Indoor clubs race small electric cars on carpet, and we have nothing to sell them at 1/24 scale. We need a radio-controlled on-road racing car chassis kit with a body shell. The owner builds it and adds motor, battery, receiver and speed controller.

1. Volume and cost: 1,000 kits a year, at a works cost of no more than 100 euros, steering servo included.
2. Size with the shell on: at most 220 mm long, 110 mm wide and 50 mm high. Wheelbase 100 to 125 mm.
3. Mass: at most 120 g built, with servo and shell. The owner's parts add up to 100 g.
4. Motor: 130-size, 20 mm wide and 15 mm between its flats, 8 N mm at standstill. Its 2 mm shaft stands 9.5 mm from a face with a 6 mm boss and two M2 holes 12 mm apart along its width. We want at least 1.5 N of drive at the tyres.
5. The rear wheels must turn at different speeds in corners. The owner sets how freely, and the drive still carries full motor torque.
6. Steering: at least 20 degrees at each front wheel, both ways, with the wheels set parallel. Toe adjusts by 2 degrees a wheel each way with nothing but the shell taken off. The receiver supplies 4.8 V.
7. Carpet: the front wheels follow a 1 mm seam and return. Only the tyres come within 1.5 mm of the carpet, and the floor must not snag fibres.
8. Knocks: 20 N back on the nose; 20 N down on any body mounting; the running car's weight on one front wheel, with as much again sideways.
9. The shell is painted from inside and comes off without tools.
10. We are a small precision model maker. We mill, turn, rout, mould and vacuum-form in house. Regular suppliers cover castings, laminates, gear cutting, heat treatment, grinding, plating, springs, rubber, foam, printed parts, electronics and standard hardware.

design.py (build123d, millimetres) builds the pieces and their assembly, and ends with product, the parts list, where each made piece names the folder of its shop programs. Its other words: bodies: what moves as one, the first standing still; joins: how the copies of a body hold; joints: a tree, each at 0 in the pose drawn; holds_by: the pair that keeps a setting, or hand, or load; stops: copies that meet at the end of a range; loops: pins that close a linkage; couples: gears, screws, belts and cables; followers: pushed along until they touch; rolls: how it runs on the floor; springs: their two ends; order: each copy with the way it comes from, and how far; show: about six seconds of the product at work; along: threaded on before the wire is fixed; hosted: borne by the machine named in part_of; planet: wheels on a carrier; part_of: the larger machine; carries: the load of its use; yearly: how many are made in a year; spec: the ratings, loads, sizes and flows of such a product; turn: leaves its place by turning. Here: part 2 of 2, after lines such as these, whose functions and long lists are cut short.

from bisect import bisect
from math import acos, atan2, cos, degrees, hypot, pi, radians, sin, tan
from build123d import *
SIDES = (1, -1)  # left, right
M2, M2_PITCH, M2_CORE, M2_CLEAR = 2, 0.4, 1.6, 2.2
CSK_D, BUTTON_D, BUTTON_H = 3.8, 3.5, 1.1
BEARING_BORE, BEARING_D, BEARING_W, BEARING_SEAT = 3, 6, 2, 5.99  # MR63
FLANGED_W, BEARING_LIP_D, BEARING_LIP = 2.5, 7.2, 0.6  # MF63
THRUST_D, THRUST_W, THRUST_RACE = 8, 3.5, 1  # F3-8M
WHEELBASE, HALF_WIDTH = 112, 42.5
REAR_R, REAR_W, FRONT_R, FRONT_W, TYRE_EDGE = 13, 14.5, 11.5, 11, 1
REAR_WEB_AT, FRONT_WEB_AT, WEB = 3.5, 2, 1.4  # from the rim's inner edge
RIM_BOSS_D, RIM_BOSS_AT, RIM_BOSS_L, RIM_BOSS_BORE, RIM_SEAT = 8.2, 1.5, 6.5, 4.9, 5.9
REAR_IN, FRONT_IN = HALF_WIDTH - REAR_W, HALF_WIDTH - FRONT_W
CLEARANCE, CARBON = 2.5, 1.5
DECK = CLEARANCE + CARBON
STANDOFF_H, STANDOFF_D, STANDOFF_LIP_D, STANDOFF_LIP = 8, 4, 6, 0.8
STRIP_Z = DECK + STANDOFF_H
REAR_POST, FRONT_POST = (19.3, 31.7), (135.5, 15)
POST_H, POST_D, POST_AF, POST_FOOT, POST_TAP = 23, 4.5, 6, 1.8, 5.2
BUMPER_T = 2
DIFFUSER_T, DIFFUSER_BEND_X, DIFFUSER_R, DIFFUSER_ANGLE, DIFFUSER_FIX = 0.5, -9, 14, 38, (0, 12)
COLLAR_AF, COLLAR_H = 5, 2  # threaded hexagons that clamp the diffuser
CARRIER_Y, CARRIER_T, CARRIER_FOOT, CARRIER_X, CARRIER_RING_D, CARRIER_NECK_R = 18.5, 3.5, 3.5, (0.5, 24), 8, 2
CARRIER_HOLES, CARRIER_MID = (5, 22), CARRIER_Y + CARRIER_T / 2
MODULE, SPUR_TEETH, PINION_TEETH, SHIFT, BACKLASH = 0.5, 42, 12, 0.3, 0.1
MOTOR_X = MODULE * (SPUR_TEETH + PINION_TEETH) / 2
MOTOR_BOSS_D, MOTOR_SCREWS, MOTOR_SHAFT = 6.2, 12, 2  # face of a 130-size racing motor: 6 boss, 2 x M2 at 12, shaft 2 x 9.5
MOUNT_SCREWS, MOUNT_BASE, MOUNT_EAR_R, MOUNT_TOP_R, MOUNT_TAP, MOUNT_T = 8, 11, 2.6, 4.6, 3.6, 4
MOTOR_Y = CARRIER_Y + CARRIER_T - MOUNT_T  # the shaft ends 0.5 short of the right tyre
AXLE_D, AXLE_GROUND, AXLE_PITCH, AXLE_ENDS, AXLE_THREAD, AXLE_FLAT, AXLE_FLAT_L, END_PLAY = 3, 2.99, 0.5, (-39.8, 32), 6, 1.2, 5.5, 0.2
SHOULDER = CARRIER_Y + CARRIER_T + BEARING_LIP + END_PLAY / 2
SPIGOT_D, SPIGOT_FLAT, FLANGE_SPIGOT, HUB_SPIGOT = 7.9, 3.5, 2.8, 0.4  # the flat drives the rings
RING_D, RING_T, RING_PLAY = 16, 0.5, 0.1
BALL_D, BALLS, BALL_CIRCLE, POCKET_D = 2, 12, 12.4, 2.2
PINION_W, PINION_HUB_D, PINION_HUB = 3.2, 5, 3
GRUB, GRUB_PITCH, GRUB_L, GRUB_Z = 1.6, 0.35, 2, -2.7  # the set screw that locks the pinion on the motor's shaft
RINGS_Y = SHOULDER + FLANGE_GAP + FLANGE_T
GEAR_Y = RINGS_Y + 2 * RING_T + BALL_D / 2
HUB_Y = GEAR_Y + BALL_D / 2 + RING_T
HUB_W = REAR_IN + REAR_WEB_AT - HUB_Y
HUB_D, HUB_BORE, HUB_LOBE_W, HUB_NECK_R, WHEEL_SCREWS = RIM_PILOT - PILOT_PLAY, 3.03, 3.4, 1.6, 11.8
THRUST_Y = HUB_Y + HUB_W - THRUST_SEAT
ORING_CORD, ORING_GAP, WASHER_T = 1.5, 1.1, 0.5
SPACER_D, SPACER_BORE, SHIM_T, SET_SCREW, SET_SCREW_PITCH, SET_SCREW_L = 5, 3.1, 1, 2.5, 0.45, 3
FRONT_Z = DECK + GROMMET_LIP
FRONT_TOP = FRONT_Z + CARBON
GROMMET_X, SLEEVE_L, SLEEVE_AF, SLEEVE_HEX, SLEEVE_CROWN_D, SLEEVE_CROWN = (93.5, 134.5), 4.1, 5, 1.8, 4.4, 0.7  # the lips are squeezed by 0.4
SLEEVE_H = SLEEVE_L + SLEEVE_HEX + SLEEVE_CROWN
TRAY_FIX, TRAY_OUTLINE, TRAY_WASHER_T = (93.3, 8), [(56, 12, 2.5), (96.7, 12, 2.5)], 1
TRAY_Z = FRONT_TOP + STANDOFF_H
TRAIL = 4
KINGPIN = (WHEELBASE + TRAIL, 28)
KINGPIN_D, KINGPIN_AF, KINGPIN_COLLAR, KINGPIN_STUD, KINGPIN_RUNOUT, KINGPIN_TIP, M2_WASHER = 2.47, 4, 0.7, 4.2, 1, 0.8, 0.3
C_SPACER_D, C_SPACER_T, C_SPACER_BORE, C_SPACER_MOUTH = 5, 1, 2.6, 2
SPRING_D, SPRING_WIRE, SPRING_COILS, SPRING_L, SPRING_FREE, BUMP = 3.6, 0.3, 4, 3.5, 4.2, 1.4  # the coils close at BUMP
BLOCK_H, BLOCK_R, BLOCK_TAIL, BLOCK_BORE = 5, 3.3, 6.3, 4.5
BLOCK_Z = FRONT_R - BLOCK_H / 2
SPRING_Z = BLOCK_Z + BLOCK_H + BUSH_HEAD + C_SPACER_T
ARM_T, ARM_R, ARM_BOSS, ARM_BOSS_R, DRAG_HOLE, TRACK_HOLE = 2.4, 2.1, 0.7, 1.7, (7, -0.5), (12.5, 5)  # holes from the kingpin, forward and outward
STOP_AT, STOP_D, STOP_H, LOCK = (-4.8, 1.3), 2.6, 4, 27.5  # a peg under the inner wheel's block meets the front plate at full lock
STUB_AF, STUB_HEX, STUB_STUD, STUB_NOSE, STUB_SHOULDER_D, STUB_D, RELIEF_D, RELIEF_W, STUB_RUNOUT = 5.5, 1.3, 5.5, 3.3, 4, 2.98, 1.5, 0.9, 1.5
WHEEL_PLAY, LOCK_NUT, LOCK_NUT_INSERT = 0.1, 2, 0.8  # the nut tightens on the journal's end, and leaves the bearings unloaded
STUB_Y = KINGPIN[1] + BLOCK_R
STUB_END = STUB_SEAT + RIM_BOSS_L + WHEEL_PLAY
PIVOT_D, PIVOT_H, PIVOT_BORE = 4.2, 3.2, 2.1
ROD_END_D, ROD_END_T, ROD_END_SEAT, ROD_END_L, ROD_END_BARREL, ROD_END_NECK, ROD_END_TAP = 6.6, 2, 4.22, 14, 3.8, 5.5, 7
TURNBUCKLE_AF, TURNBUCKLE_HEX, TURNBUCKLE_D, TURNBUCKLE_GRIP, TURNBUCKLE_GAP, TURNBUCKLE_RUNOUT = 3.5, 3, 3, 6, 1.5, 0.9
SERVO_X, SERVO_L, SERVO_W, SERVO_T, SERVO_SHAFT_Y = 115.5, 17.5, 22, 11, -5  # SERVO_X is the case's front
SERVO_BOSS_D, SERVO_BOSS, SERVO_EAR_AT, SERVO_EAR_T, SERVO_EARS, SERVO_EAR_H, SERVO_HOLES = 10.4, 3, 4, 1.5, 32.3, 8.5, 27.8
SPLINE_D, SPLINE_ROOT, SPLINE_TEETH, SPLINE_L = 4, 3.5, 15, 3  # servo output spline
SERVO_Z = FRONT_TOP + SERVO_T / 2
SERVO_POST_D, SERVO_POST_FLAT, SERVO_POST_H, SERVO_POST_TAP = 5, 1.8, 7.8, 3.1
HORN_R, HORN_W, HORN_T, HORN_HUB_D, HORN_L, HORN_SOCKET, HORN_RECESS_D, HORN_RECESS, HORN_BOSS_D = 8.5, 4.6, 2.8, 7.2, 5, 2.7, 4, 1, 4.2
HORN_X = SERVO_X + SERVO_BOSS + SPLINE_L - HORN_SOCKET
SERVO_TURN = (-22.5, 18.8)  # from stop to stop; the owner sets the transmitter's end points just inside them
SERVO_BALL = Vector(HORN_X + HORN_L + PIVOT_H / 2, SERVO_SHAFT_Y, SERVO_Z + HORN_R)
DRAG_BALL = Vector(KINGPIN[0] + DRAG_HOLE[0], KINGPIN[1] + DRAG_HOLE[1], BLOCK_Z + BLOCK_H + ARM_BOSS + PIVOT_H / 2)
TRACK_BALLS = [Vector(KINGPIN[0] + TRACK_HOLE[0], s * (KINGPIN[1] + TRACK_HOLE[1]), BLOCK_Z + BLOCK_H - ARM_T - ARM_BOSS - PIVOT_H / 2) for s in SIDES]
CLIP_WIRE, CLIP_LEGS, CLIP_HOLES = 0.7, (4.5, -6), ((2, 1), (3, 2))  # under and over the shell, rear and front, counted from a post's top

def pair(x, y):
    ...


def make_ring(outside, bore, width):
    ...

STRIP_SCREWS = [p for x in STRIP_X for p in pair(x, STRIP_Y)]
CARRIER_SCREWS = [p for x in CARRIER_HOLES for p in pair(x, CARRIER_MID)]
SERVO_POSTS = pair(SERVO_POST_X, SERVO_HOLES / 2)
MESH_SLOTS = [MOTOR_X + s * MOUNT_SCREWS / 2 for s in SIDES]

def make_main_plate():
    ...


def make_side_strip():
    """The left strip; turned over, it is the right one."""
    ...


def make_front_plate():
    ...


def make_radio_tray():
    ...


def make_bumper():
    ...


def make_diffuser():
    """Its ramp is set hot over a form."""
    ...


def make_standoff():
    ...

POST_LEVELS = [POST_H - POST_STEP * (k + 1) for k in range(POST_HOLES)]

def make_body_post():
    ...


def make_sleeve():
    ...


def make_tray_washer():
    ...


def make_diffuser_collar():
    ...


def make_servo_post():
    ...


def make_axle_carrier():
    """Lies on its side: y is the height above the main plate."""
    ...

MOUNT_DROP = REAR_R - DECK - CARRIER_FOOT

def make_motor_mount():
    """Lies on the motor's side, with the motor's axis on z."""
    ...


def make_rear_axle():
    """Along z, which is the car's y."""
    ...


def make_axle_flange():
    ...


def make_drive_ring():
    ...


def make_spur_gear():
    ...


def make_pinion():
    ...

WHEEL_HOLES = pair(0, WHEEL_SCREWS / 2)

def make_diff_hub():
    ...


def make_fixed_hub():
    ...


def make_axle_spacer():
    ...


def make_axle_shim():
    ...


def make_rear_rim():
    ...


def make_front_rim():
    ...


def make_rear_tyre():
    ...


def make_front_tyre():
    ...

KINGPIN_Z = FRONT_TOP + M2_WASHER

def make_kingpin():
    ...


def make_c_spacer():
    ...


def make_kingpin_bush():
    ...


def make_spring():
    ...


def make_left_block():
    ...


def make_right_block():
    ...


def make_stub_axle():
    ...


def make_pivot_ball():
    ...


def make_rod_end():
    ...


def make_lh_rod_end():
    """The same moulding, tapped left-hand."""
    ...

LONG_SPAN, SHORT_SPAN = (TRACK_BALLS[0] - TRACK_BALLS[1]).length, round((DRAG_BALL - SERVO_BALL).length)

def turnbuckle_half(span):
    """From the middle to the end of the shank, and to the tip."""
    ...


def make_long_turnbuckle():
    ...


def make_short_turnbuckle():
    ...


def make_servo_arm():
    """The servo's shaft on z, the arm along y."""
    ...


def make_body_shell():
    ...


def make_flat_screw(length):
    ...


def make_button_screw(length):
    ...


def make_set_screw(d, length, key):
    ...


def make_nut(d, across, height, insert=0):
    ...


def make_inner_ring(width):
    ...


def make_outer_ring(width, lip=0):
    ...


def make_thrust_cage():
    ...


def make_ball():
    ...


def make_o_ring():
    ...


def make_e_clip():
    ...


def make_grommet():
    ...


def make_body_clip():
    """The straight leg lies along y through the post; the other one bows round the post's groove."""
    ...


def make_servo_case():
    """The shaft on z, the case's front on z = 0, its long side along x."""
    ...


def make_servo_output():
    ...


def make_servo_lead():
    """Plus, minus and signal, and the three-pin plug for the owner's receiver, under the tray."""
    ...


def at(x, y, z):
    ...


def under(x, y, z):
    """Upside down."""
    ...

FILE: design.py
def outward(side, y, x=0, z=REAR_R):
    """A piece's z points out of that side of the car, and its x forward."""
    return Plane((x, side * y, z), x_dir=(1, 0, 0), z_dir=(0, side, 0)).location


def front(side, y):
    return outward(side, y, WHEELBASE, FRONT_R)


def forward(x, y=SERVO_SHAFT_Y, z=SERVO_Z):
    """A piece's z points forward, and its y up."""
    return Plane((x, y, z), x_dir=(0, 1, 0), z_dir=(1, 0, 0)).location


def kingpin(side, z):
    return at(KINGPIN[0], side * KINGPIN[1], z)

def rod_end(ball, other, screw):
    along = (other - ball).normalized()
    return Plane(ball, x_dir=along, z_dir=Vector(screw) - along * along.dot(Vector(screw))).location


def between(a, b):
    return Plane((a + b) / 2, x_dir=(b - a).cross(Vector(0, 0, 1)).normalized(), z_dir=b - a).location


POST_FEET = [*[(*p, STRIP_Z + CARBON) for p in pair(*REAR_POST)], *[(*p, DECK + BUMPER_T) for p in pair(*FRONT_POST)]]
CLIP_PLACES = [Location((x, y, z + POST_LEVELS[CLIP_HOLES[k // 2][over] - 1]), (0 if y > 0 else 180, 0, 0)) for over in (0, 1) for k, (x, y, z) in enumerate(POST_FEET)]

if __name__ == "__main__":
    flat4, flat5, flat6, flat8 = [make_flat_screw(n) for n in (4, 5, 6, 8)]
    button5, button6, button8 = [make_button_screw(n) for n in (5, 6, 8)]
    strip, standoff, post, carrier, clip = make_side_strip(), make_standoff(), make_body_post(), make_axle_carrier(), make_body_clip()
    inner, outer, ring, ball = make_inner_ring(BEARING_W), make_outer_ring(BEARING_W), make_drive_ring(), make_ball()
    c_spacer, pivot, end, lh_end = make_c_spacer(), make_pivot_ball(), make_rod_end(), make_lh_rod_end()
    wheel_bearings = [front(s, FRONT_IN + RIM_BOSS_AT + y) for s in SIDES for y in (0, RIM_BOSS_L - BEARING_W)]
    axle_bearings = [outward(s, CARRIER_Y + CARRIER_T + BEARING_LIP - FLANGED_W) for s in SIDES]
    mount_at, pinion_at = outward(-1, MOTOR_Y, MOTOR_X), outward(-1, GEAR_Y, MOTOR_X) * Rot(0, 0, 90 + 180 / PINION_TEETH)
    assembly = Compound(children=[
        at(0, 0, CLEARANCE) * make_main_plate(),  # Main plate-1
        at(0, 0, STRIP_Z) * strip,  # Side strip-1
        under(0, 0, STRIP_Z + CARBON) * strip,  # Side strip-2
        *[at(*p, DECK) * standoff for p in STRIP_SCREWS],  # Standoff
        *[at(*p, FRONT_TOP) * standoff for p in pair(*TRAY_FIX)],  # Standoff
        *[at(*foot) * post for foot in POST_FEET],  # Body post
        at(0, 0, DECK) * make_bumper(),  # Bumper-1
        at(0, 0, DECK) * make_diffuser(),  # Diffuser-1
        *[at(*p, DECK + DIFFUSER_T) * make_diffuser_collar() for p in pair(*DIFFUSER_FIX)],  # Diffuser collar
        *[outward(-1, -s * CARRIER_MID - CARRIER_T / 2, z=DECK) * carrier for s in SIDES],  # Axle carrier
        mount_at * make_motor_mount(),  # Motor mount-1
        *[mount_at * at(s * MOTOR_SCREWS / 2, 0, MOUNT_T) * flat6 for s in SIDES],  # Motor screw
        pinion_at * make_pinion(),  # Pinion-1
        pinion_at * forward(MOTOR_SHAFT / 2 + GRUB_L, 0, GRUB_Z) * make_set_screw(GRUB, GRUB_L, 0.7),  # Pinion screw-1
        *[place * make_outer_ring(FLANGED_W, BEARING_LIP) for place in axle_bearings],  # Axle bearing outer
        *[place * make_inner_ring(FLANGED_W) for place in axle_bearings],  # Axle bearing inner
        outward(1, 0) * make_rear_axle(),  # Rear axle-1
        outward(-1, RINGS_Y) * make_axle_flange(),  # Axle flange-1
        *[outward(-1, y) * ring for y in (RINGS_Y, RINGS_Y + RING_T, HUB_Y - RING_T)],  # Drive ring
        outward(-1, GEAR_Y) * make_spur_gear(),  # Spur gear-1
        *[outward(-1, GEAR_Y) * place * ball for place in PolarLocations(BALL_CIRCLE / 2, BALLS)],  # Diff ball
        outward(-1, HUB_Y) * make_diff_hub(),  # Diff hub-1
        outward(-1, THRUST_Y) * make_thrust_cage(),  # Thrust cage-1
        outward(-1, THRUST_Y + THRUST_W - THRUST_RACE) * make_ring(THRUST_D, BEARING_BORE, THRUST_RACE),  # Thrust race-1
        outward(-1, THRUST_Y + THRUST_W + ORING_GAP / 2) * make_o_ring(),  # Preload ring-1
        outward(-1, THRUST_Y + THRUST_W + ORING_GAP) * make_ring(7, 3.2, WASHER_T),  # Diff washer-1
        outward(-1, THRUST_Y + THRUST_W + ORING_GAP + WASHER_T) * make_nut(AXLE_D, 5.5, 2.4, 1.6),  # Diff nut-1
        outward(1, SHOULDER) * make_axle_spacer(),  # Axle spacer-1
        outward(1, HUB_Y - SHIM_T) * make_axle_shim(),  # Axle shim-1
        outward(1, HUB_Y) * make_fixed_hub(),  # Fixed hub-1
        forward(AXLE_FLAT + SET_SCREW_L, HUB_Y + HUB_W / 2, REAR_R) * make_set_screw(SET_SCREW, SET_SCREW_L, 1.3),  # Set screw-1
        *[outward(s, REAR_IN) * make_rear_rim() for s in SIDES],  # Rear rim
        *[outward(s, REAR_IN) * make_rear_tyre() for s in SIDES],  # Rear tyre
        at(0, 0, FRONT_Z) * make_front_plate(),  # Front plate-1
        *[at(x, 0, DECK) * make_grommet() for x in GROMMET_X],  # Grommet
        *[at(x, 0, DECK) * make_sleeve() for x in GROMMET_X],  # Sleeve
        at(0, 0, TRAY_Z) * make_radio_tray(),  # Radio tray-1
        *[at(*p, TRAY_Z + CARBON) * make_tray_washer() for p in pair(*TRAY_FIX)],  # Tray washer

        *[at(*p, FRONT_TOP) * make_servo_post() for p in SERVO_POSTS],  # Servo post
        forward(SERVO_X) * make_servo_case(),  # Servo case-1
        forward(SERVO_X) * make_servo_output(),  # Servo output-1
        forward(SERVO_X) * make_servo_lead(),  # Servo lead-1
        forward(HORN_X) * make_servo_arm(),  # Servo arm-1
        *[kingpin(s, FRONT_TOP) * make_ring(5, 2.2, M2_WASHER) for s in SIDES],  # Kingpin washer
        *[kingpin(s, KINGPIN_Z) * make_kingpin() for s in SIDES],  # Kingpin
        *[kingpin(s, FRONT_Z) * under(0, 0, 0) * make_nut(M2, 4, 1.6) for s in SIDES],  # Kingpin nut
        *[kingpin(s, z) * c_spacer for z in (BLOCK_Z - C_SPACER_T, SPRING_Z - C_SPACER_T) for s in SIDES],  # C spacer
        kingpin(1, BLOCK_Z) * make_left_block(),  # Left block-1
        kingpin(-1, BLOCK_Z) * make_right_block(),  # Right block-1
        *[kingpin(s, BLOCK_Z) * make_kingpin_bush() for s in SIDES],  # Kingpin bush
        *[kingpin(s, SPRING_Z) * make_spring() for s in SIDES],  # Spring
        *[kingpin(s, SPRING_Z + SPRING_L) * make_e_clip() for s in SIDES],  # E-clip
        *[front(s, STUB_Y) * make_stub_axle() for s in SIDES],  # Stub axle
        *[place * outer for place in (*wheel_bearings, outward(-1, HUB_Y - HUB_SPIGOT))],  # Bearing outer
        *[place * inner for place in (*wheel_bearings, outward(-1, HUB_Y - HUB_SPIGOT))],  # Bearing inner
        *[front(s, FRONT_IN) * make_front_rim() for s in SIDES],  # Front rim
        *[front(s, FRONT_IN) * make_front_tyre() for s in SIDES],  # Front tyre
        *[front(s, STUB_Y + STUB_END) * make_nut(M2, 4, LOCK_NUT, LOCK_NUT_INSERT) for s in SIDES],  # Wheel nut
        *[place * pivot for place in (forward(*SERVO_BALL), at(*DRAG_BALL), *[at(*b) for b in TRACK_BALLS])],  # Pivot ball
        rod_end(SERVO_BALL, DRAG_BALL, (1, 0, 0)) * lh_end,  # LH rod end-1
        rod_end(DRAG_BALL, SERVO_BALL, (0, 0, 1)) * end,  # Rod end-1
        rod_end(*TRACK_BALLS, (0, 0, 1)) * end,  # Rod end-2
        rod_end(*TRACK_BALLS[::-1], (0, 0, 1)) * lh_end,  # LH rod end-2
        between(SERVO_BALL, DRAG_BALL) * make_short_turnbuckle(),  # Short turnbuckle-1
        between(*TRACK_BALLS[::-1]) * make_long_turnbuckle(),  # Long turnbuckle-1
        *[under(*p, FRONT_Z) * flat4 for p in SERVO_POSTS],  # Flat screw 4
        *[under(*p, CLEARANCE) * flat4 for p in pair(*DIFFUSER_FIX)],  # Flat screw 4
        *[under(*p, CLEARANCE) * flat5 for p in (*STRIP_SCREWS, *CARRIER_SCREWS)],  # Flat screw 5
        *[under(*p, FRONT_Z) * flat5 for p in pair(*TRAY_FIX)],  # Flat screw 5
        *[under(x, 0, CLEARANCE) * flat6 for x in GROMMET_X],  # Flat screw 6
        *[at(*p, TRAY_Z + CARBON + TRAY_WASHER_T) * flat6 for p in pair(*TRAY_FIX)],  # Flat screw 6
        *[under(*p, CLEARANCE) * flat8 for p in pair(*FRONT_POST)],  # Flat screw 8
        *[under(x, -CARRIER_MID, CLEARANCE) * flat8 for x in MESH_SLOTS],  # Flat screw 8
        *[at(*p, STRIP_Z + CARBON) * button5 for p in STRIP_SCREWS],  # Button screw 5
        *[under(*p, STRIP_Z) * button5 for p in pair(*REAR_POST)],  # Button screw 5
        *[outward(s, REAR_IN + REAR_WEB_AT + WEB) * at(*p, 0) * button5 for s in SIDES for p in WHEEL_HOLES],  # Button screw 5
        *[forward(SERVO_X - SERVO_EAR_AT + SERVO_EAR_T, s * SERVO_HOLES / 2) * button5 for s in SIDES],  # Button screw 5
        forward(HORN_X + HORN_L - HORN_RECESS) * button5,  # Button screw 5
        *[place * at(0, 0, PIVOT_H / 2) * button6 for place in (at(*DRAG_BALL), *[under(*b) for b in TRACK_BALLS])],  # Button screw 6
        forward(*SERVO_BALL) * at(0, 0, PIVOT_H / 2) * button8,  # Button screw 8-1
        make_body_shell(),  # Body shell-1
        *[place * clip for place in CLIP_PLACES],  # Body clip
    ])


# ---------------------------------------------------------------- product

ORANGE, CARBON_LOOK = "#e07a1e anodised aluminium", "#3c3e42 anodised aluminium"
ALU, ALU_HARD, BRASS, ACETAL = "aluminium 6061-T6", "aluminium 7075-T6", "brass C360", "acetal (POM)"
STAINLESS, STAINLESS_STRONG = "stainless steel 303", "stainless steel 420"
PLATE = ALU_HARD


def made(name, material, finish, *threads, **more):
    return {name: {"folder": name.lower().replace(" ", "_"), "material": material, "finish": finish, "threads": list(threads), **more}}


def thread(start, end, male=False, d=M2, pitch=M2_PITCH):
    """Between two points, or two heights on the z axis."""
    start, end = [p if isinstance(p, tuple) else (0, 0, p) for p in (start, end)]
    return {"male": male, "d": d, "pitch": pitch, "from": start, "to": end}


def screw(kind, length):
    head, sunk = (CSK_D, (CSK_D - M2) / 2) if kind == "countersunk" else (BUTTON_D, 0)
    return {"bought": f"{kind} socket screw M2x{length}, 10.9, head {head}, with locking patch", "material": "steel", "finish": "blackened steel",
            "threads": [thread(-sunk, -length, True)]}


def unit(name, finish="steel", material="steel", **more):
    return {"bought": name, "material": material, "finish": finish, **more}


def copies(name, *numbers):
    return [f"{name}-{n}" for n in numbers]


def put(way, *names, travel=30, **more):
    return {"put": [n for name in names for n in (name if isinstance(name, list) else [name])], "from": way, "travel": travel, **more}


ABOVE, BELOW, AHEAD, BEHIND, LEFT, RIGHT = (0, 0, 1), (0, 0, -1), (1, 0, 0), (-1, 0, 0), (0, 1, 0), (0, -1, 0)
SERVO = "hobby servo sub-micro 7 g, metal gears, 4.8 V, 0.12 N m, with three-wire lead and plug"
SWING, ROCK = (-LOCK - 0.5, LOCK + 0.5), (-10, 10)  # of a block or rod end about its pin or screw; of a rod end across its screw
GRUB_WAY = Vector(0, 0, 1).rotate(Axis.Y, -180 / PINION_TEETH)
DRAG_WAY = (DRAG_BALL - SERVO_BALL).normalized()
DRAG_EYE_WAY = rod_end(DRAG_BALL, SERVO_BALL, ABOVE).z_axis.direction
WHEEL_THREADS = [thread((*p, 0), (*p, HUB_W)) for p in WHEEL_HOLES]
ROD_END_THREAD = thread((ROD_END_L, 0, 0), (ROD_END_L - ROD_END_TAP, 0, 0))
ROD_ENDS = ["LH rod end-1", "Rod end-1", "Rod end-2", "LH rod end-2"]  # in the order of their balls
BALL_COPIES = copies("Diff ball", *range(1, BALLS + 1))


def block_threads(side):
    return [thread((-TRAIL, side * (BLOCK_R - STUB_RUNOUT), BLOCK_H / 2), (-TRAIL, -side * BLOCK_R, BLOCK_H / 2)),
            *[thread((x, side * y, BLOCK_H - ARM_T), (x, side * y, BLOCK_H)) for x, y in (DRAG_HOLE, TRACK_HOLE)]]


def turnbuckle_threads(span):
    shank, tip = turnbuckle_half(span)
    return [thread(s * tip, s * (shank + TURNBUCKLE_RUNOUT), True) for s in SIDES]


def corner_steps(n, side, block):
    """Builds one front corner on the front plate."""
    out = (0, side, 0)
    return [put(ABOVE, f"Kingpin washer-{n}"), put(ABOVE, f"Kingpin-{n}"), put(BELOW, f"Kingpin nut-{n}"), put(ABOVE, f"C spacer-{n}"),
            {"group": f"block {n}", "steps": [{"put": [block]}, put(ABOVE, f"Kingpin bush-{n}"), put(out, f"Stub axle-{n}")]},
            put(ABOVE, f"@block {n}"), put(ABOVE, f"C spacer-{n + 2}"), put(ABOVE, f"Spring-{n}"), put(AHEAD, f"E-clip-{n}", travel=6)]


def wheel_steps(n, side):
    """Fits the front and the rear wheel of one side."""
    out, inward = (0, side, 0), (0, -side, 0)
    return [{"group": f"front wheel {n}", "steps": [
                {"put": [f"Front rim-{n}"]}, put(out, f"Front tyre-{n}"),
                put(inward, f"Bearing outer-{2 * n - 1}", f"Bearing inner-{2 * n - 1}"), put(out, f"Bearing outer-{2 * n}", f"Bearing inner-{2 * n}")]},
            put(out, f"@front wheel {n}"), put(out, f"Wheel nut-{n}"),
            {"group": f"rear wheel {n}", "steps": [{"put": [f"Rear rim-{n}"]}, put(out, f"Rear tyre-{n}")]},
            put(out, f"@rear wheel {n}"), put(out, copies("Button screw 5", 2 * n + 5, 2 * n + 6))]


product = {
    "name": "1/24 scale electric on-road racing car, chassis kit",
    "yearly": 1000,
    "part_of": "radio-controlled model car, with the owner's motor, battery and radio",
    "pieces": {
        **made("Main plate", PLATE, CARBON_LOOK),
        **made("Side strip", PLATE, CARBON_LOOK),
        **made("Front plate", PLATE, CARBON_LOOK),
        **made("Radio tray", PLATE, CARBON_LOOK),
        **made("Bumper", "ABS", "#4a4a4c plastic"),
        **made("Diffuser", "PC", "#4a4a4c plastic"),
        **made("Body shell", "PC", "clear"),
        **made("Standoff", ALU, ORANGE, thread(0, STANDOFF_H)),
        **made("Body post", ALU, ORANGE, thread(0, POST_TAP)),
        **made("Sleeve", ALU, ORANGE, thread(0, SLEEVE_H)),
        **made("Tray washer", ALU, ORANGE),
        **made("Diffuser collar", ALU, "black anodised", thread(0, COLLAR_H)),
        **made("Servo post", ALU, ORANGE, thread(0, SERVO_POST_TAP), thread(*[(x, 0, SERVO_T / 2) for x in (SERVO_POST_FLAT, -SERVO_POST_D / 2)])),
        **made("Axle carrier", ALU, ORANGE, *[thread((x, 0, CARRIER_T / 2), (x, CARRIER_FOOT, CARRIER_T / 2)) for x in CARRIER_HOLES]),
        **made("Motor mount", ALU, ORANGE, *[thread(*[(s * MOUNT_SCREWS / 2, y - MOUNT_DROP, CARRIER_MID - MOTOR_Y) for y in (0, MOUNT_TAP)]) for s in SIDES]),
        **made("Rear axle", STAINLESS, "stainless steel", thread(AXLE_ENDS[0], AXLE_ENDS[0] + AXLE_THREAD, True, AXLE_D, AXLE_PITCH)),
        **made("Axle flange", ALU_HARD, ORANGE),
        **made("Drive ring", "tool steel O1", "steel"),
        **made("Spur gear", ACETAL, "white plastic"),
        **made("Pinion", BRASS, "brass", thread((MOTOR_SHAFT / 2, 0, GRUB_Z), (PINION_HUB_D / 2, 0, GRUB_Z), False, GRUB, GRUB_PITCH)),
        **made("Diff hub", ALU, ORANGE, *WHEEL_THREADS),
        **made("Fixed hub", ALU, "aluminium", *WHEEL_THREADS, thread((AXLE_D / 2, 0, HUB_W / 2), (HUB_D / 2, 0, HUB_W / 2), False, SET_SCREW, SET_SCREW_PITCH)),
        **made("Axle spacer", ALU, ORANGE),
        **made("Axle shim", ALU, ORANGE),
        **made("Rear rim", "PA6", "white plastic"),
        **made("Front rim", "PA6", "white plastic"),
        **made("Rear tyre", "foam", "#4b4b4d rubber"),
        **made("Front tyre", "foam", "#4b4b4d rubber"),
        **made("Kingpin", STAINLESS_STRONG, "stainless steel", thread(-KINGPIN_STUD, -KINGPIN_RUNOUT, True)),
        **made("C spacer", ACETAL, "black plastic"),
        **made("Kingpin bush", "PTFE", "white plastic"),
        **made("Spring", "spring steel", "blackened steel"),
        **made("Left block", ALU, ORANGE, *block_threads(1)),
        **made("Right block", ALU, ORANGE, *block_threads(-1)),
        **made("Stub axle", BRASS, "brass", thread(-STUB_STUD, -STUB_RUNOUT, True), thread(STUB_END + RELIEF_W, STUB_END + STUB_NOSE, True)),
        **made("Pivot ball", STAINLESS, "stainless steel"),
        **made("Rod end", "PA6", "black plastic", ROD_END_THREAD),
        **made("LH rod end", "PA6", "black plastic", ROD_END_THREAD),
        **made("Long turnbuckle", ALU_HARD, ORANGE, *turnbuckle_threads(LONG_SPAN)),
        **made("Short turnbuckle", ALU_HARD, ORANGE, *turnbuckle_threads(SHORT_SPAN)),
        **made("Servo arm", "PA6", "#55565a plastic", thread((0, HORN_R, 0), (0, HORN_R, HORN_L))),
        **{f"Flat screw {n}": screw("countersunk", n) for n in (4, 5, 6, 8)},
        **{f"Button screw {n}": screw("button head", n) for n in (5, 6, 8)},
        "Motor screw": {**screw("countersunk", 6), "hosted": True},  # goes 2 mm into the owner's motor
        # Set screws, the kingpins' nuts and the stub axles' studs go in with thread-locking compound, which no join names
        "Set screw": {"bought": f"ISO4026 M{SET_SCREW}x{SET_SCREW_L}", "finish": "blackened steel"},
        "Pinion screw": {"bought": f"ISO4026 M{GRUB}x{GRUB_L}", "finish": "blackened steel"},
        "Diff nut": {"bought": "ISO10511 M3", "finish": "blackened steel"},
        "Wheel nut": unit("nylon-insert lock nut M2, 4 across flats, 2.8 high", "brass", threads=[thread(0, LOCK_NUT)]),
        "Kingpin nut": {"bought": "ISO4032 M2", "finish": "blackened steel"},
        "Diff washer": {"bought": "ISO7089 M3"},
        "Kingpin washer": {"bought": "ISO7089 M2", "finish": "blackened steel"},
        "E-clip": {"bought": "DIN6799 1.9", "finish": "blackened steel"},
        "Diff ball": {"bought": "BALL 2"},
        "Preload ring": unit("O-ring 3 x 1.5, NBR, 90 Shore A", "black rubber", "rubber NBR"),
        **{f"Bearing {ring}": unit("ball bearing MR63, 3 x 6 x 2") for ring in ("inner", "outer")},
        **{f"Axle bearing {ring}": unit("flanged ball bearing MF63ZZ, 3 x 6 x 2.5") for ring in ("inner", "outer")},
        **{f"Thrust {part}": unit("thrust ball bearing F3-8M, 3 x 8 x 3.5") for part in ("cage", "race")},
        "Grommet": unit("rubber grommet for a 5 mm hole, 5 x 3, 1.5 mm panel", "#f0f0f0 plastic", "silicone", flexible=True),
        "Body clip": unit("body clip, 0.7 mm spring wire", material="spring steel", flexible=True),
        "Servo case": unit(SERVO, "#5c5d60 plastic", "ABS", grams=6),
        "Servo output": unit(SERVO, "brass", "brass", grams=0.5, threads=[thread(1.5, SERVO_BOSS + SPLINE_L)]),
        "Servo lead": unit(SERVO, "black plastic", "copper wire in pvc", grams=0.5),
    },
    "bodies": {
        "frame": ["Main plate-1"],
        "pinion": ["Pinion-1", "Pinion screw-1"],
        "spur": ["Spur gear-1", *BALL_COPIES[1:]],
        "ball": ["Diff ball-1"],
        "axle": ["Rear axle-1", "Axle flange-1", *copies("Drive ring", 1, 2), *copies("Axle bearing inner", 1, 2), "Bearing inner-5", "Thrust race-1",
                 "Preload ring-1", "Diff washer-1", "Diff nut-1", "Axle spacer-1", "Axle shim-1", "Fixed hub-1", "Set screw-1", "Rear rim-1", "Rear tyre-1",
                 *copies("Button screw 5", 7, 8)],
        "diff hub": ["Diff hub-1", "Drive ring-3", "Bearing outer-5", "Thrust cage-1", "Rear rim-2", "Rear tyre-2", *copies("Button screw 5", 9, 10)],
        "servo arm": ["Servo output-1", "Servo arm-1", "Button screw 5-13", "Pivot ball-1", "Button screw 8-1"],
        "left seat": ["C spacer-3"],
        "right seat": ["C spacer-4"],
        "left block": ["Left block-1", "Kingpin bush-1", "Stub axle-1", "Wheel nut-1", *copies("Bearing inner", 1, 2),
                       "Pivot ball-3", *copies("Button screw 6", 1, 2)],
        "right block": ["Right block-1", "Kingpin bush-2", "Stub axle-2", "Wheel nut-2", *copies("Bearing inner", 3, 4), "Button screw 6-3"],
        "drag ball": ["Pivot ball-2"],
        "track ball": ["Pivot ball-4"],
        "left wheel": ["Front rim-1", "Front tyre-1", *copies("Bearing outer", 1, 2)],
        "right wheel": ["Front rim-2", "Front tyre-2", *copies("Bearing outer", 3, 4)],
        "drag link": ["Short turnbuckle-1", *ROD_ENDS[:2]],
        "track rod": ["Long turnbuckle-1", *ROD_ENDS[2:]],
    },
    "joins": [
        ["Axle flange-1", "Rear axle-1", "press"], ["Bearing outer-5", "Diff hub-1", "press"],
        *[[f"Axle bearing outer-{n}", f"Axle carrier-{n}", "press"] for n in (1, 2)],
        *[[f"Bearing outer-{n}", f"Front rim-{(n + 1) // 2}", "press"] for n in (1, 2, 3, 4)],
        ["Kingpin bush-1", "Left block-1", "press"], ["Kingpin bush-2", "Right block-1", "press"],
        *[[f"{end} tyre-{n}", f"{end} rim-{n}", "glue"] for end in ("Front", "Rear") for n in (1, 2)],
        *[[f"E-clip-{n}", f"Kingpin-{n}", "snap"] for n in (1, 2)],
        *[[name, f"Pivot ball-{n}", "snap"] for n, name in enumerate(ROD_ENDS, 1)],
        *[[f"Body clip-{n + 1}", f"Body post-{n % 4 + 1}", "snap"] for n in range(8)],
    ],

    "joints": [
        # The pinion runs on the shaft of the owner's motor, to which its set screw locks it
        {"name": "motor", "type": "hinge", "on": "frame", "moves": "pinion", "at": (MOTOR_X, -GEAR_Y, REAR_R), "axis": RIGHT, "hosted": True},
        {"name": "spur", "type": "hinge", "on": "frame", "moves": "spur", "at": (0, -GEAR_Y, REAR_R), "axis": LEFT},
        {"name": "differential", "type": "hinge", "on": "spur", "moves": "axle", "at": (0, -GEAR_Y, REAR_R), "axis": LEFT},
        {"name": "diff hub", "type": "hinge", "on": "spur", "moves": "diff hub", "at": (0, -HUB_Y, REAR_R), "axis": LEFT},
        {"name": "ball", "type": "hinge", "on": "spur", "moves": "ball", "at": (BALL_CIRCLE / 2, -GEAR_Y, REAR_R), "axis": AHEAD},
        {"name": "steer", "type": "hinge", "on": "frame", "moves": "servo arm", "at": (HORN_X, SERVO_SHAFT_Y, SERVO_Z), "axis": AHEAD,
         "range": SERVO_TURN, "holds_by": ["Servo output-1", "Servo case-1"]},
        *[{"name": f"{name} bump", "type": "slide", "on": "frame", "moves": f"{name} seat", "at": (KINGPIN[0], s * KINGPIN[1], SPRING_Z),
           "axis": ABOVE, "range": (0, BUMP)} for name, s in zip(("left", "right"), SIDES)],
        *[{"name": f"{name} kingpin", "type": "hinge", "on": f"{name} seat", "moves": f"{name} block", "at": (KINGPIN[0], s * KINGPIN[1], FRONT_R),
           "axis": ABOVE, "range": SWING} for name, s in zip(("left", "right"), SIDES)],
        *[{"name": f"{name} wheel", "type": "hinge", "on": f"{name} block", "moves": f"{name} wheel", "at": (WHEELBASE, s * FRONT_IN, FRONT_R),
           "axis": LEFT} for name, s in zip(("left", "right"), SIDES)],
        {"name": "drag link", "type": "ball", "on": "servo arm", "moves": "drag link", "at": SERVO_BALL, "axis": DRAG_WAY,
         "range": {"tilt": ROCK, "lean": SWING, "turn": ROCK}},
        {"name": "track rod", "type": "ball", "on": "left block", "moves": "track rod", "at": TRACK_BALLS[0], "axis": RIGHT,
         "range": {"tilt": SWING, "lean": ROCK, "turn": ROCK}},
        {"name": "drag ball", "type": "ball", "on": "drag link", "moves": "drag ball", "at": DRAG_BALL, "axis": ABOVE, "range": ROCK},
        {"name": "track ball", "type": "ball", "on": "track rod", "moves": "track ball", "at": TRACK_BALLS[1], "axis": ABOVE, "range": ROCK},
    ],
    "stops": [{"joint": "steer", "at": turn, "between": [block, "Front plate-1"]} for turn, block in zip(SERVO_TURN, ("Left block-1", "Right block-1"))],
    "loops": [{"between": ["drag ball", "left block"], "at": DRAG_BALL, "axis": ABOVE},
              {"between": ["track ball", "right block"], "at": TRACK_BALLS[1], "axis": ABOVE}],
    "couples": [{"follows": "spur", "drive": "motor", "ratio": PINION_TEETH / SPUR_TEETH, "between": ["Spur gear-1", "Pinion-1"]},
                {"follows": "ball", "drive": "differential", "ratio": -BALL_CIRCLE / BALL_D, "between": ["Diff ball-1", "Drive ring-2"], "friction": True, "planet": True},
                {"follows": "diff hub", "drive": "ball", "ratio": BALL_D / BALL_CIRCLE, "between": ["Drive ring-3", "Diff ball-1"], "friction": True, "planet": True}],
    # The spur drives the rear tyres through the differential, which stands still on a straight
    "rolls": {"along": AHEAD, "driven_by": "spur", "wheels": [["spur", "Rear tyre-1"], ["spur", "Rear tyre-2"], ["left wheel", "Front tyre-1"], ["right wheel", "Front tyre-2"]]},
    # The springs hold the blocks down on the lower spacers; a bump lifts them until the coils close
    "followers": [{"joint": f"{name} bump", "between": [f"Kingpin bush-{n}", f"C spacer-{n}"], "toward": -1} for n, name in ((1, "left"), (2, "right"))],
    "springs": [{"copy": f"Spring-{n}", "from": [f"{name} seat", (KINGPIN[0], s * KINGPIN[1], SPRING_Z)],
                 "to": ["frame", (KINGPIN[0], s * KINGPIN[1], SPRING_Z + SPRING_L)]} for n, name, s in zip((1, 2), ("left", "right"), SIDES)]
               + [{"copy": "Preload ring-1", "from": ["diff hub", (0, -THRUST_Y - THRUST_W, REAR_R)], "to": ["axle", (0, -THRUST_Y - THRUST_W - ORING_GAP, REAR_R)]}],
    "order": [
        {"put": ["Main plate-1"]},
        put(ABOVE, copies("Standoff", 1, 2, 3, 4), copies("Axle carrier", 1, 2), "Bumper-1", "Diffuser-1"),
        put(ABOVE, copies("Diffuser collar", 1, 2), copies("Body post", 3, 4), "Motor mount-1"),
        put(BELOW, copies("Flat screw 5", *range(1, 9)), copies("Flat screw 4", 3, 4), copies("Flat screw 8", 1, 2, 3, 4)),
        put(RIGHT, copies("Motor screw", 1, 2)), put(RIGHT, "Pinion-1"), put(GRUB_WAY, "Pinion screw-1", travel=5),  # with the owner's motor
        put(LEFT, "Axle bearing outer-1", "Axle bearing inner-1"), put(RIGHT, "Axle bearing outer-2", "Axle bearing inner-2"),
        {"group": "differential", "steps": [
            {"put": ["Rear axle-1"]}, put(RIGHT, "Axle flange-1"), put(RIGHT, "Drive ring-1"), put(RIGHT, "Drive ring-2"), put(RIGHT, "Spur gear-1"),
            put(RIGHT, BALL_COPIES),
            {"group": "hub", "steps": [{"put": ["Diff hub-1"]}, put(LEFT, "Bearing outer-5", "Bearing inner-5"), put(LEFT, "Drive ring-3")]},
            put(RIGHT, "@hub"), put(RIGHT, "Thrust cage-1", "Thrust race-1"), put(RIGHT, "Preload ring-1"), put(RIGHT, "Diff washer-1"), put(RIGHT, "Diff nut-1")]},
        put(RIGHT, "@differential", travel=80), put(LEFT, "Axle spacer-1"), put(LEFT, "Axle shim-1"), put(LEFT, "Fixed hub-1"), put(AHEAD, "Set screw-1", travel=8),
        *[{"group": f"strip {n}", "steps": [{"put": [f"Side strip-{n}"]}, put(ABOVE, f"Body post-{n}"), put(BELOW, f"Button screw 5-{n + 4}")]} for n in (1, 2)],
        put(ABOVE, "@strip 1"), put(ABOVE, "@strip 2"), put(ABOVE, copies("Button screw 5", 1, 2, 3, 4)),
        {"group": "front end", "steps": [
            {"put": ["Front plate-1"]}, put(ABOVE, "Grommet-1"), put(ABOVE, "Sleeve-1"),
            put(ABOVE, copies("Standoff", 5, 6), copies("Servo post", 1, 2)), put(BELOW, copies("Flat screw 5", 9, 10), copies("Flat screw 4", 1, 2)),
            put(ABOVE, "Servo case-1", "Servo output-1", "Servo lead-1"), put(AHEAD, copies("Button screw 5", 11, 12)),
            put(AHEAD, "Servo arm-1"), put(AHEAD, "Button screw 5-13"),
            *corner_steps(1, 1, "Left block-1"), *corner_steps(2, -1, "Right block-1"),
            {"group": "drag link", "steps": [{"put": ["Short turnbuckle-1"]}, put(-DRAG_WAY, "LH rod end-1"), put(DRAG_WAY, "Rod end-1"),
                                             put(AHEAD, "Pivot ball-1"), put(DRAG_EYE_WAY, "Pivot ball-2")]},
            put(ABOVE, "@drag link"), put(AHEAD, "Button screw 8-1"), put(ABOVE, "Button screw 6-1"),
            {"group": "track rod", "steps": [{"put": ["Long turnbuckle-1"]}, put(LEFT, "Rod end-2"), put(RIGHT, "LH rod end-2"), put(ABOVE, copies("Pivot ball", 3, 4))]},
            put(AHEAD, "@track rod"), put(BELOW, copies("Button screw 6", 2, 3)), put(ABOVE, "Grommet-2"), put(ABOVE, "Sleeve-2")]},
        put(ABOVE, "@front end", travel=40), put(BELOW, copies("Flat screw 6", 1, 2)),
        put(ABOVE, "Radio tray-1"), put(ABOVE, copies("Tray washer", 1, 2)), put(ABOVE, copies("Flat screw 6", 3, 4)),
        *wheel_steps(1, 1), *wheel_steps(2, -1),
        put(RIGHT, copies("Body clip", 1, 3), travel=8), put(LEFT, copies("Body clip", 2, 4), travel=8),
        put(ABOVE, "Body shell-1", travel=50),
        put(RIGHT, copies("Body clip", 5, 7), travel=8), put(LEFT, copies("Body clip", 6, 8), travel=8),
    ],
    "carries": [{"on": ["Main plate-1"], "newtons": 1}],  # motor, battery and radio
    "spec": {"size": [195.5, 97.8, 42.5], "grams": 105, "volts": 4.8,
             "work": [{"drive": "steer", "by": "motor", "out": "left kingpin", "travel": 50, "newtons": 20, "rated": 120}],
             "loads": [{"joint": "motor", "newton_metres": 0.008}, {"on": "Bumper-1", "newtons": 20, "way": BEHIND},
                       {"on": "Body post-1", "newtons": 20, "way": BELOW}]},
    "show": [{"move": {"steer": SERVO_TURN[1]}, "seconds": 1}, {"move": {"steer": SERVO_TURN[0]}, "seconds": 1.5}, {"move": {"steer": 0}, "seconds": 1},
             {"move": {"differential": 180}, "seconds": 1}, {"move": {"motor": 1260}, "seconds": 2.5}],
}
